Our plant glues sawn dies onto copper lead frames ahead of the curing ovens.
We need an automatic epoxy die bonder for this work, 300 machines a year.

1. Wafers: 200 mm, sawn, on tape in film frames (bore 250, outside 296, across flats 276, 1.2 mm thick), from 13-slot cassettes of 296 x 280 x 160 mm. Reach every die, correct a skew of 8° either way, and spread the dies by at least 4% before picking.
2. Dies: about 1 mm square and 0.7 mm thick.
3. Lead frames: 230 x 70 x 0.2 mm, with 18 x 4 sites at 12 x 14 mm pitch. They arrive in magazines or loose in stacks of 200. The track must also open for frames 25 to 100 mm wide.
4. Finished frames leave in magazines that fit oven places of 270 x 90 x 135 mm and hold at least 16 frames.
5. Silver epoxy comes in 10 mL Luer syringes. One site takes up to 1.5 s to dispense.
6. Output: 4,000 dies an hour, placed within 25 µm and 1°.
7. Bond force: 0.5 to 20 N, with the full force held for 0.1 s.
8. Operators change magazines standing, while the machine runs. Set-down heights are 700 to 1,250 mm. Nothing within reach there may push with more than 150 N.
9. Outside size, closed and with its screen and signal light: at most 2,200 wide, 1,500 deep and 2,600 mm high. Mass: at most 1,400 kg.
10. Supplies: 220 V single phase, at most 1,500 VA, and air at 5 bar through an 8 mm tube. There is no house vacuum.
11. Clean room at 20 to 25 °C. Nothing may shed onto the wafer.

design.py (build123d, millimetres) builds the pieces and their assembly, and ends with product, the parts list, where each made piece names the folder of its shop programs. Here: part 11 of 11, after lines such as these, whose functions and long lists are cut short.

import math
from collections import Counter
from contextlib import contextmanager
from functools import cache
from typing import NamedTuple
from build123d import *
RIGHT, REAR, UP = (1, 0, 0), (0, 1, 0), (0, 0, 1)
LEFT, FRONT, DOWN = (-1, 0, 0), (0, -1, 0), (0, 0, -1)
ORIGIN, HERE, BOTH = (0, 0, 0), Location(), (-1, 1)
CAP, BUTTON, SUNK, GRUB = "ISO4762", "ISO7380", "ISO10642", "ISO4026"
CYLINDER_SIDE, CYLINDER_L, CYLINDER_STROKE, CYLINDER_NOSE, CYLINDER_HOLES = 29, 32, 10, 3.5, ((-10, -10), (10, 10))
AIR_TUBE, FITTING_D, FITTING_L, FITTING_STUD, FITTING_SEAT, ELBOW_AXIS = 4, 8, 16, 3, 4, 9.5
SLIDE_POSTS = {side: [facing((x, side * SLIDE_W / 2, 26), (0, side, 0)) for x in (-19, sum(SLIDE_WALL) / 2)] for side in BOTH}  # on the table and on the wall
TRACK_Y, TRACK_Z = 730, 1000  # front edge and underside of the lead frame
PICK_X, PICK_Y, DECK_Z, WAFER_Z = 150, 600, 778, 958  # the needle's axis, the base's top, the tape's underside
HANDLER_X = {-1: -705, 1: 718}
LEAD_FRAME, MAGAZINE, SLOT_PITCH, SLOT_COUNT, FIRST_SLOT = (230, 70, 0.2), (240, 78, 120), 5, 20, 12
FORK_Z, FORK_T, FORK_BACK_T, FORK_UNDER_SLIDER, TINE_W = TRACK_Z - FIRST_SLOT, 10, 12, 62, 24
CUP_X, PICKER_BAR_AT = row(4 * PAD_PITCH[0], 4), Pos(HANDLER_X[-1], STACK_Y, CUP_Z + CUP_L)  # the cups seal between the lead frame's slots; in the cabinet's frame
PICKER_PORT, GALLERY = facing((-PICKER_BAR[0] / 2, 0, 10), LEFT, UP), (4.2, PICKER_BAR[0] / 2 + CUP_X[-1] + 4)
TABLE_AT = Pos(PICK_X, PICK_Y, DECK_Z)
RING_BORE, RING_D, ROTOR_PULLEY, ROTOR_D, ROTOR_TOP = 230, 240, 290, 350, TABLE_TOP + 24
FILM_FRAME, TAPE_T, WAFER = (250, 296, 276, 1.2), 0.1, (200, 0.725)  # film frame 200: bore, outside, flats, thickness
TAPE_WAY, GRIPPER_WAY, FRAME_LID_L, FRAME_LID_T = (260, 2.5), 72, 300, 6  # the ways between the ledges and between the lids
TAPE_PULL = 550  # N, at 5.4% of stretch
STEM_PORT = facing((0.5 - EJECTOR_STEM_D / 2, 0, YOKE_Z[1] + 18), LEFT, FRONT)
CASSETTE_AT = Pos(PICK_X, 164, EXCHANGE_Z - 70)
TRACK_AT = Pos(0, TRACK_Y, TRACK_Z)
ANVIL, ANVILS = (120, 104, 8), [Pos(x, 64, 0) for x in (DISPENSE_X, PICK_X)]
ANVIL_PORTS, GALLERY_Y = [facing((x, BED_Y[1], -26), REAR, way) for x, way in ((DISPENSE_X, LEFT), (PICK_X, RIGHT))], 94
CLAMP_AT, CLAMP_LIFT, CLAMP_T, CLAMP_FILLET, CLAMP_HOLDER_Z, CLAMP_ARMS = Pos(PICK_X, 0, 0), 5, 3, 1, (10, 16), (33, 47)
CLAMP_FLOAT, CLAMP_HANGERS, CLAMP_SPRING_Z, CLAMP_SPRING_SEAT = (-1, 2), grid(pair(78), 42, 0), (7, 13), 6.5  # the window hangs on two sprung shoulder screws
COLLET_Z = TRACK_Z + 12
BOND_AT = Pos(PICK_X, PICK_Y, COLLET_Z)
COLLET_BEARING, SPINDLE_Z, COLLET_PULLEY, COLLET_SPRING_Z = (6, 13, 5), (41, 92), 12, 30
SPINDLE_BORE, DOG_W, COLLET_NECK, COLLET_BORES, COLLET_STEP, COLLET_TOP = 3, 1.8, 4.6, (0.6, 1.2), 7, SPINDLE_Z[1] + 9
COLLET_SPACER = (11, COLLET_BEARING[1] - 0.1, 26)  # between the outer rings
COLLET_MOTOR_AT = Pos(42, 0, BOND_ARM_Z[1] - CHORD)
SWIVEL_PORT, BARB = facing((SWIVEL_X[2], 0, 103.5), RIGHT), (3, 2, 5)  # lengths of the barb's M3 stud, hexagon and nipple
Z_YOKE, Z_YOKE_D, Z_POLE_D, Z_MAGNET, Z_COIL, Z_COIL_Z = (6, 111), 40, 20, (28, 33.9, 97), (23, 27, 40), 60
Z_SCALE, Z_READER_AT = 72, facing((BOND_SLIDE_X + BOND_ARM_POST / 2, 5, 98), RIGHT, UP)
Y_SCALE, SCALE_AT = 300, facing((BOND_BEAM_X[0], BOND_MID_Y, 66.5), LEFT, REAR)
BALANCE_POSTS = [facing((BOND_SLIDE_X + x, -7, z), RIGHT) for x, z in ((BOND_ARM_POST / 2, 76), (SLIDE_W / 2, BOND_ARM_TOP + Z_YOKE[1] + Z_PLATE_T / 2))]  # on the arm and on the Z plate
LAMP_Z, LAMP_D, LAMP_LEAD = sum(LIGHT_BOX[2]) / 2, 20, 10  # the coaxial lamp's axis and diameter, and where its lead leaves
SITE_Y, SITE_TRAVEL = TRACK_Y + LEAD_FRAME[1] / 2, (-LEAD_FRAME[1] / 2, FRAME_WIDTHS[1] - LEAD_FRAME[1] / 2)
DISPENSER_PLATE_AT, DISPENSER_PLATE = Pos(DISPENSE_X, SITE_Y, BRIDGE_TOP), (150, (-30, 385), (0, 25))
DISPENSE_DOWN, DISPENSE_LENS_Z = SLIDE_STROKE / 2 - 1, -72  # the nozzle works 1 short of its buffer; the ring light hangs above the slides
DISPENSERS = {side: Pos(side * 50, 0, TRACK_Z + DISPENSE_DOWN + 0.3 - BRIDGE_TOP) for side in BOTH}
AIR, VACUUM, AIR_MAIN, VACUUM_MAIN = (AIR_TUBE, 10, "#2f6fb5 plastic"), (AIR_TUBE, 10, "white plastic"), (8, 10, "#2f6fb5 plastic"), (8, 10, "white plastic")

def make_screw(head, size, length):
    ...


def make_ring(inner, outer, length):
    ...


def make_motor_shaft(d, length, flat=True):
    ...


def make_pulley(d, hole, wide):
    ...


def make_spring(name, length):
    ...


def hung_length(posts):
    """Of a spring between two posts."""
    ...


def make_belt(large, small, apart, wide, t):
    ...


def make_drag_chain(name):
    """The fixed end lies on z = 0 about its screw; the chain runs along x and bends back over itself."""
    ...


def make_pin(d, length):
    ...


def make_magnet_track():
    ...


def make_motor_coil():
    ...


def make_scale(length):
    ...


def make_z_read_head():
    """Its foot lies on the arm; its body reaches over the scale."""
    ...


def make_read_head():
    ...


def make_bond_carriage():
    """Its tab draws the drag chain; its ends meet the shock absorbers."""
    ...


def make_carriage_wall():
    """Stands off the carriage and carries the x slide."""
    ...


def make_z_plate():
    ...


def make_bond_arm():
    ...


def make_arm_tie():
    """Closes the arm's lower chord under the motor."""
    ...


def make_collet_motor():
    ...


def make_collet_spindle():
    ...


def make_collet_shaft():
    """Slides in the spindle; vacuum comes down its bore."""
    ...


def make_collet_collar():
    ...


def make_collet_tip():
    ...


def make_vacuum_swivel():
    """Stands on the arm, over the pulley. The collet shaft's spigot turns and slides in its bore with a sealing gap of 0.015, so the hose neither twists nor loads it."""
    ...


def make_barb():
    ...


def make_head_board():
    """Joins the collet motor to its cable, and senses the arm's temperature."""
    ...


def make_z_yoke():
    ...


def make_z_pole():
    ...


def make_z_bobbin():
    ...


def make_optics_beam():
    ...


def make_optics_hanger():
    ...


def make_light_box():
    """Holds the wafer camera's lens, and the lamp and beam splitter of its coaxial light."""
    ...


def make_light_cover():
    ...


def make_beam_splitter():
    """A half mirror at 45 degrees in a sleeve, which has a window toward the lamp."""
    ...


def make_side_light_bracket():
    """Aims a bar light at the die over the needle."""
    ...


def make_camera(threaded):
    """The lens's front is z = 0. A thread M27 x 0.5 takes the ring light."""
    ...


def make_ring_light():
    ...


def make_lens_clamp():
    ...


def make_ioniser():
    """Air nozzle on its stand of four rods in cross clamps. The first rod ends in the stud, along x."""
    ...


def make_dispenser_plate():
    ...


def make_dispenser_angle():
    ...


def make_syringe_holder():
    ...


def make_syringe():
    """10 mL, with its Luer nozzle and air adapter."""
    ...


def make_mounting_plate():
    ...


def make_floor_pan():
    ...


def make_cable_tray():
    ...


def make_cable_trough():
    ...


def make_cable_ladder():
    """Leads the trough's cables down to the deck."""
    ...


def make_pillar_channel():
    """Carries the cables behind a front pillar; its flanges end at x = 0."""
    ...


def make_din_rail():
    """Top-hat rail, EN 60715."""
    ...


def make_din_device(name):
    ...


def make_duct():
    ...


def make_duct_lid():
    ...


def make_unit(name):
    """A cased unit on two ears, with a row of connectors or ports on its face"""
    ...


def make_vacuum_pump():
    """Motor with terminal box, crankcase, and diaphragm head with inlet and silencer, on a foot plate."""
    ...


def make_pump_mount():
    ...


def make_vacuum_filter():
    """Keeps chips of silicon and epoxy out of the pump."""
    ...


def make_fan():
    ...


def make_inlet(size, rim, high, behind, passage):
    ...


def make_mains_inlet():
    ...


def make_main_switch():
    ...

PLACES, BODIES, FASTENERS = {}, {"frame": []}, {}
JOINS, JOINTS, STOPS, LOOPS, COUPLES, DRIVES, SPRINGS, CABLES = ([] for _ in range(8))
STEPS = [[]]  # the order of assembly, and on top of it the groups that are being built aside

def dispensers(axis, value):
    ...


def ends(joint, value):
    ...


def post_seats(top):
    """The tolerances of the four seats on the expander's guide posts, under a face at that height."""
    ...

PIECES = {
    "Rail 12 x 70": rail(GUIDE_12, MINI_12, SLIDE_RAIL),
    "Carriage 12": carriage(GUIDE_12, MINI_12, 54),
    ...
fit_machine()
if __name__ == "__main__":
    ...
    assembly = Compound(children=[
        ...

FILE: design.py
        PLACES["Magnet track"][0] * make_magnet_track(),  # Magnet track-1
        PLACES["Motor coil"][0] * make_motor_coil(),  # Motor coil-1
        PLACES["Scale"][0] * make_scale(Y_SCALE),  # Scale-1
        PLACES["Z scale"][0] * make_scale(Z_SCALE),  # Z scale-1
        PLACES["Z read head"][0] * make_z_read_head(),  # Z read head-1
        PLACES["Read head"][0] * make_read_head(),  # Read head-1
        PLACES["Bond carriage"][0] * make_bond_carriage(),  # Bond carriage-1
        PLACES["Carriage wall"][0] * make_carriage_wall(),  # Carriage wall-1
        PLACES["Bond chain"][0] * make_drag_chain("Bond chain"),  # Bond chain-1
        PLACES["Z plate"][0] * make_z_plate(),  # Z plate-1
        PLACES["Bond arm"][0] * make_bond_arm(),  # Bond arm-1
        PLACES["Arm tie"][0] * make_arm_tie(),  # Arm tie-1
        *[at * make_ring(8.2, *COLLET_BEARING[1:]) for at in PLACES["Collet bearing outer ring"]],  # Collet bearing outer ring
        *[at * make_ring(COLLET_BEARING[0], 8.2, COLLET_BEARING[2]) for at in PLACES["Collet bearing inner ring"]],  # Collet bearing inner ring
        PLACES["Collet spacer"][0] * make_ring(*COLLET_SPACER),  # Collet spacer-1
        PLACES["Collet spindle"][0] * make_collet_spindle(),  # Collet spindle-1
        PLACES["Collet shaft"][0] * make_collet_shaft(),  # Collet shaft-1
        PLACES["Collet collar"][0] * make_collet_collar(),  # Collet collar-1
        PLACES["Vacuum swivel"][0] * make_vacuum_swivel(),  # Vacuum swivel-1
        PLACES["Hose barb"][0] * make_barb(),  # Hose barb-1
        PLACES["Collet spring"][0] * make_spring("Collet spring", SPINDLE_Z[0] - COLLET_SPRING_Z),  # Collet spring-1
        PLACES["Collet tip"][0] * make_collet_tip(),  # Collet tip-1
        PLACES["Collet motor"][0] * make_collet_motor(),  # Collet motor-1
        PLACES["Collet motor shaft"][0] * make_motor_shaft(4, 15),  # Collet motor shaft-1
        PLACES["Collet motor pulley"][0] * make_pulley(COLLET_PULLEY, 4, 8),  # Collet motor pulley-1
        PLACES["Collet pulley"][0] * make_pulley(COLLET_PULLEY, 6, 8),  # Collet pulley-1
        PLACES["Collet belt"][0] * make_belt(COLLET_PULLEY, COLLET_PULLEY, COLLET_MOTOR_AT.position.X, 4, 1.2),  # Collet belt-1
        PLACES["Head board"][0] * make_head_board(),  # Head board-1
        PLACES["Z yoke"][0] * make_z_yoke(),  # Z yoke-1
        PLACES["Z pole"][0] * make_z_pole(),  # Z pole-1
        PLACES["Z magnet"][0] * make_ring(*Z_MAGNET),  # Z magnet-1
        PLACES["Z bobbin"][0] * make_z_bobbin(),  # Z bobbin-1
        PLACES["Z coil"][0] * make_ring(*Z_COIL),  # Z coil-1

        PLACES["Balance spring"][0] * make_spring("Balance spring", hung_length(BALANCE_POSTS)),  # Balance spring-1
        PLACES["Optics beam"][0] * make_optics_beam(),  # Optics beam-1
        PLACES["Optics hanger"][0] * make_optics_hanger(),  # Optics hanger-1
        PLACES["Light box"][0] * make_light_box(),  # Light box-1
        PLACES["Light cover"][0] * make_light_cover(),  # Light cover-1
        PLACES["Beam splitter"][0] * make_beam_splitter(),  # Beam splitter-1
        PLACES["Side light bracket"][0] * make_side_light_bracket(),  # Side light bracket-1
        PLACES["Coaxial lamp"][0] * make_pin(LAMP_D - 0.1, 60),  # Coaxial lamp-1
        *[at * make_camera(True) for at in PLACES["Camera"]],  # Camera
        PLACES["Wafer camera"][0] * make_camera(False),  # Wafer camera-1
        *[at * make_ring_light() for at in PLACES["Ring light"]],  # Ring light
        PLACES["Lens clamp"][0] * make_lens_clamp(),  # Lens clamp-1
        PLACES["Ioniser"][0] * make_ioniser(),  # Ioniser-1
        PLACES["Dispenser plate"][0] * make_dispenser_plate(),  # Dispenser plate-1
        *[at * make_dispenser_angle() for at in PLACES["Dispenser angle"]],  # Dispenser angle
        *[at * make_syringe_holder() for at in PLACES["Syringe holder"]],  # Syringe holder
        *[at * make_spring("Return spring", hung_length(SLIDE_POSTS[1])) for at in PLACES["Return spring"]],  # Return spring
        *[at * make_syringe() for at in PLACES["Syringe"]],  # Syringe
        PLACES["Mounting plate"][0] * make_mounting_plate(),  # Mounting plate-1
        *[at * make_floor_pan() for at in PLACES["Floor pan"]],  # Floor pan
        *[at * make_din_rail() for at in PLACES["DIN rail"]],  # DIN rail
        PLACES["Wiring duct"][0] * make_duct(),  # Wiring duct-1
        PLACES["Duct lid"][0] * make_duct_lid(),  # Duct lid-1
        PLACES["Cable tray"][0] * make_cable_tray(),  # Cable tray-1
        PLACES["Cable trough"][0] * make_cable_trough(),  # Cable trough-1
        PLACES["Cable ladder"][0] * make_cable_ladder(),  # Cable ladder-1
        *[at * make_pillar_channel() for at in PLACES["Pillar channel"]],  # Pillar channel
        *[at * make_din_device("End stop") for at in PLACES["End stop"]],  # End stop
        *[at * make_din_device("Circuit breaker") for at in PLACES["Circuit breaker"]],  # Circuit breaker
        PLACES["Mains filter"][0] * make_din_device("Mains filter"),  # Mains filter-1
        *[at * make_din_device("Contactor") for at in PLACES["Contactor"]],  # Contactor
        PLACES["Safety relay"][0] * make_din_device("Safety relay"),  # Safety relay-1
        PLACES["Supply 24 V"][0] * make_din_device("Supply 24 V"),  # Supply 24 V-1
        PLACES["Supply 48 V"][0] * make_din_device("Supply 48 V"),  # Supply 48 V-1
        *[at * make_din_device("Input output module") for at in PLACES["Input output module"]],  # Input output module
        *[at * make_din_device("Terminal row") for at in PLACES["Terminal row"]],  # Terminal row
        PLACES["Computer"][0] * make_unit("Computer"),  # Computer-1
        PLACES["Transformer"][0] * make_unit("Transformer"),  # Transformer-1
        PLACES["Vacuum pump"][0] * make_vacuum_pump(),  # Vacuum pump-1
        *[at * make_pump_mount() for at in PLACES["Pump mount"]],  # Pump mount
        PLACES["Vacuum filter"][0] * make_vacuum_filter(),  # Vacuum filter-1
        *[at * make_unit("Dispense controller") for at in PLACES["Dispense controller"]],  # Dispense controller
        *[at * make_unit("Motion rack") for at in PLACES["Motion rack"]],  # Motion rack
        *[at * make_unit("Servo drive") for at in PLACES["Servo drive"]],  # Servo drive
        PLACES["Valve manifold"][0] * make_unit("Valve manifold"),  # Valve manifold-1
        PLACES["Air service unit"][0] * make_unit("Air service unit"),  # Air service unit-1
        *[at * make_fan() for at in PLACES["Fan"]],  # Fan
        PLACES["Mains inlet"][0] * make_mains_inlet(),  # Mains inlet-1
        PLACES["Air inlet"][0] * make_inlet(16, 20, 12, 26, AIR_MAIN[0]),  # Air inlet-1
        PLACES["Main switch"][0] * make_main_switch(),  # Main switch-1
        *[at * make_screw(CAP, 2, 5) for at in PLACES["Cap screw M2x5"]],  # Cap screw M2x5
        *[at * make_screw(CAP, 2, 20) for at in PLACES["Cap screw M2x20"]],  # Cap screw M2x20
        *[at * make_screw(CAP, 3, 8) for at in PLACES["Cap screw M3x8"]],  # Cap screw M3x8
        *[at * make_screw(CAP, 3, 10) for at in PLACES["Cap screw M3x10"]],  # Cap screw M3x10
        *[at * make_screw(CAP, 3, 16) for at in PLACES["Cap screw M3x16"]],  # Cap screw M3x16
        *[at * make_screw(CAP, 3, 25) for at in PLACES["Cap screw M3x25"]],  # Cap screw M3x25
        *[at * make_screw(CAP, 4, 10) for at in PLACES["Cap screw M4x10"]],  # Cap screw M4x10
        *[at * make_screw(CAP, 4, 12) for at in PLACES["Cap screw M4x12"]],  # Cap screw M4x12
        *[at * make_screw(CAP, 4, 16) for at in PLACES["Cap screw M4x16"]],  # Cap screw M4x16
        *[at * make_screw(CAP, 4, 25) for at in PLACES["Cap screw M4x25"]],  # Cap screw M4x25
        *[at * make_screw(CAP, 4, 50) for at in PLACES["Cap screw M4x50"]],  # Cap screw M4x50
        *[at * make_screw(CAP, 5, 20) for at in PLACES["Cap screw M5x20"]],  # Cap screw M5x20
        *[at * make_screw(CAP, 5, 55) for at in PLACES["Cap screw M5x55"]],  # Cap screw M5x55
        *[at * make_screw(CAP, 6, 20) for at in PLACES["Cap screw M6x20"]],  # Cap screw M6x20
        *[at * make_screw(CAP, 6, 30) for at in PLACES["Cap screw M6x30"]],  # Cap screw M6x30
        *[at * make_screw(CAP, 8, 35) for at in PLACES["Cap screw M8x35"]],  # Cap screw M8x35
        *[at * make_screw(CAP, 10, 130) for at in PLACES["Cap screw M10x130"]],  # Cap screw M10x130
        *[at * make_screw(CAP, 12, 45) for at in PLACES["Cap screw M12x45"]],  # Cap screw M12x45
        *[at * make_screw(BUTTON, 4, 6) for at in PLACES["Button screw M4x6"]],  # Button screw M4x6
        *[at * make_screw(BUTTON, 4, 8) for at in PLACES["Button screw M4x8"]],  # Button screw M4x8
        *[at * make_screw(BUTTON, 4, 10) for at in PLACES["Button screw M4x10"]],  # Button screw M4x10
        *[at * make_screw(BUTTON, 5, 30) for at in PLACES["Button screw M5x30"]],  # Button screw M5x30
        *[at * make_screw(SUNK, 4, 16) for at in PLACES["Countersunk screw M4x16"]],  # Countersunk screw M4x16
        *[at * make_screw(SUNK, 4, 30) for at in PLACES["Countersunk screw M4x30"]],  # Countersunk screw M4x30
        *[at * make_screw(SUNK, 5, 12) for at in PLACES["Countersunk screw M5x12"]],  # Countersunk screw M5x12
        *[at * make_screw(GRUB, 2, 2) for at in PLACES["Set screw M2x2"]],  # Set screw M2x2
        *[at * make_screw(GRUB, 4, 10) for at in PLACES["Set screw M4x10"]],  # Set screw M4x10
    ])

    PICK, BOND = WAFER_Z + TAPE_T + WAFER[1] - COLLET_Z, TRACK_Z + LEAD_FRAME[2] + WAFER[1] - COLLET_Z
    product = {
        "name": "Automatic epoxy die bonder",
        "yearly": 300,
        "pieces": {name: entry if "bought" in entry else {"folder": name.lower().replace(" ", "_"), **entry} for name, entry in (PIECES | FASTENERS).items()},
        "bodies": BODIES,
        "joins": JOINS,
        "joints": JOINTS,
        "stops": STOPS,
        "loops": LOOPS,
        "couples": COUPLES,
        "drives": DRIVES,
        "springs": SPRINGS,
        "bends": [["Kicker pawl-1", "Lead frame-2"]],
        # 220 V 6 A: mains inlet, main switch, breaker, filter and transformer; from there the computer, vacuum pump and both supplies.
        # 220 V 2 A behind two contactors in series, whose mirror contacts the safety relay checks before each start: two servo drives, for wafer x and y.
        # 48 V 10 A behind the contactors: three motion racks, with a motor and an encoder cable to each axis.
        #   Rack 1: bond x, y, z, collet turn, needle, bond camera, wafer turn, both expander jacks.
        #   Rack 2: x, y and z of both dispensers, both indexers, both width actuators.
        #   Rack 3: y and z of both elevators and the cassette lift with their brakes, both feeders, picker y and z, wafer gripper.
        # 24 V 10 A: safety relay (stop button, door catches, hood and lid), monitor, fans, dispense controllers, and through the
        #   input output modules the valve manifold, three jaw solenoids, lights, tower, buttons and sensors. The computer feeds the cameras.
        #   It also feeds the logic of the racks and servo drives, so that bus and encoders stay alive through a stop.
        #   An elevator moves only with its cylinders' end sensors made and the track's mouth clear, the cassette only with the frame sensor clear.
        # Earth: inlet, frame stud and terminals; from these a lead to each door, the rear panel and each wrist strap socket.
        # Air, 5 bar: inlet, service unit, manifold; six cylinders, the ioniser, the collet's blow-off, and two dispense controllers with their syringes.
        # Vacuum: pump, filter, manifold; collet (through its valve and missing-die sensor on the bond carriage, on rack 1), ejector cap, both anvils, picker cups.
        "cables": CABLES,
        "tolerances": {"Rotor": post_seats(ROTOR_TOP), "Frame carrier": post_seats(-TAPE_WAY[1])},
        "tools": [
            {"on": "Collet tip-1", "at": [PICK_X, PICK_Y, COLLET_Z], "payload_kg": 0.001},
            {"on": "Frame carrier-1", "at": [PICK_X, PICK_Y, WAFER_Z], "payload_kg": 0.25},
            {"on": "Platform-1", "at": list(CASSETTE_AT.position), "payload_kg": 5.5},
            *({"on": f"Fork-{k + 1}", "at": [HANDLER_X[side], SITE_Y, FORK_Z], "payload_kg": 2} for k, side in enumerate(BOTH)),
            *({"on": f"Syringe-{k + 1}", "at": list((DISPENSER_PLATE_AT * DISPENSERS[side]).position), "payload_kg": 0.03} for k, side in enumerate(BOTH)),
        ],
        "order": STEPS[0],
        "show": [
            {"move": {"right door": 20}, "seconds": 0.2},
            {"move": {"hood": 62, "left door": 95, "right door": 95, "loader lid": 50, "cassette lift": -20, "wafer gripper": 100, "gripper jaw": -8, **ends("elevator y", 60), **ends("elevator z", -45)}, "seconds": 1.1},
            {"move": {"window clamp": CLAMP_LIFT, "window float": CLAMP_FLOAT[0], "ejector lift": -CYLINDER_STROKE, "picker z": 45, "wafer gripper": 0, "gripper jaw": 0}, "light": True, "seconds": 0.3},
            {"move": {"wafer x": 55, "wafer y": -45, "wafer turn": 4, **ends("indexer", 24), **ends("feeder", 200), **ends("elevator y", 0), **dispensers("y", -21)}, "seconds": 0.7},
            {"move": {"window clamp": 0, "window float": 0, "ejector lift": 0, "bond z": PICK, "picker z": 0, **dispensers("z", -DISPENSE_DOWN)}, "seconds": 0.35},
            {"move": {"needle": 0.3, "bond z": 0, **ends("jaw", 12), **dispensers("z", 0)}, "seconds": 0.3},
            {"move": {"needle": 0, "bond y": SITE_Y - PICK_Y - 7, "collet turn": 90, "bond camera": -7, "wafer x": 45, **dispensers("y", 21), **dispensers("x", 6)}, "seconds": 0.45},
            {"move": {"bond z": BOND, **dispensers("z", -DISPENSE_DOWN)}, "seconds": 0.2},
            {"move": {"bond z": 0, "frame pusher": 70, "kicker": 70, **dispensers("z", 0)}, "seconds": 0.2},
            {"move": {"bond y": 0, "collet turn": 0, "bond camera": 7, "frame pusher": 0, "kicker": 0, "picker y": -200}, "seconds": 0.45},
            {"move": {"bond z": PICK}, "seconds": 0.3},
            {"move": {"needle": 0.3, "bond z": 0}, "seconds": 0.3},
            {"move": {"needle": 0, "bond y": SITE_Y - PICK_Y + 7, "bond x": 3, "collet turn": 90, "wafer x": 35}, "seconds": 0.45},
            {"move": {"bond z": BOND, **ends("jaw", 0)}, "seconds": 0.2},
            {"move": {"bond z": 0, "window clamp": CLAMP_LIFT, "window float": CLAMP_FLOAT[0]}, "seconds": 0.2},
            {"move": {"bond y": 0, "bond x": 0, "collet turn": 0, "input indexer": 238, "output indexer": 150, **ends("elevator z", 0)}, "seconds": 0.8},
        ],
        "spec": {
            "grams": 1150000,
            "size": [1970, 1340, 2325],
            "volts": 220,
            "watts": 1300,
            "bar": 5,
            "wafer": WAFER[0],
            "range_c": [20, 25],
            "mbar": 200,
            "vacuum": ["Collet shaft-1", "Vacuum swivel-1", "Ejector cap-1", "Ejector stem-1", "Dispense anvil-1", "Bond anvil-1", "Track bed-1", "Picker bar-1"],
            "wetted": ["Syringe-1", "Syringe-2"],
            "meets": ["silver epoxy"],
            "loads": [  # the highest bond force, the stretched tape, a full cassette and full magazines
                {"on": "Collet shaft-1", "newtons": 20, "way": list(UP)},
                *({"on": f"Frame lid-{k}", "newtons": TAPE_PULL / 2, "way": list(UP)} for k in (1, 2)),
                {"on": "Platform-1", "newtons": 55, "way": list(DOWN)},
                *({"on": f"Fork-{k}", "newtons": 20, "way": list(DOWN)} for k in (1, 2)),
            ],
            "mates": [["Wafer-1", "wafer 200"], ["Film frame-1", "film frame 200"], ["Cassette-1", "frame slots 200"], ["Frame carrier-1", "frame slots 200"]],
            "flows": [
                {"of": "air", "in": [PICK_X, PICK_Y, COLLET_Z + 3], "out": list((BOND_AT * SWIVEL_PORT * Pos(0, 0, BARB[1])).position), "bore": COLLET_BORES[0]},
                {"of": "air", "in": [PICK_X + 3, PICK_Y, WAFER_Z - 2], "out": list((TABLE_AT * STEM_PORT * Pos(0, 0, -FITTING_STUD - 0.5)).position)},
                *({"of": "air", "in": list((TRACK_AT * anvil * Pos(0, 0, -ANVIL[2] - 1.5)).position), "out": list((TRACK_AT * mouth * Pos(0, 0, -6)).position)} for anvil, mouth in zip(ANVILS, ANVIL_PORTS)),
                {"of": "air", "in": list((PICKER_BAR_AT * Pos(CUP_X[-1], 0, PICKER_PORT.position.Z)).position), "out": list((PICKER_BAR_AT * PICKER_PORT * Pos(0, 0, -6)).position)},
            ],
        },
    }
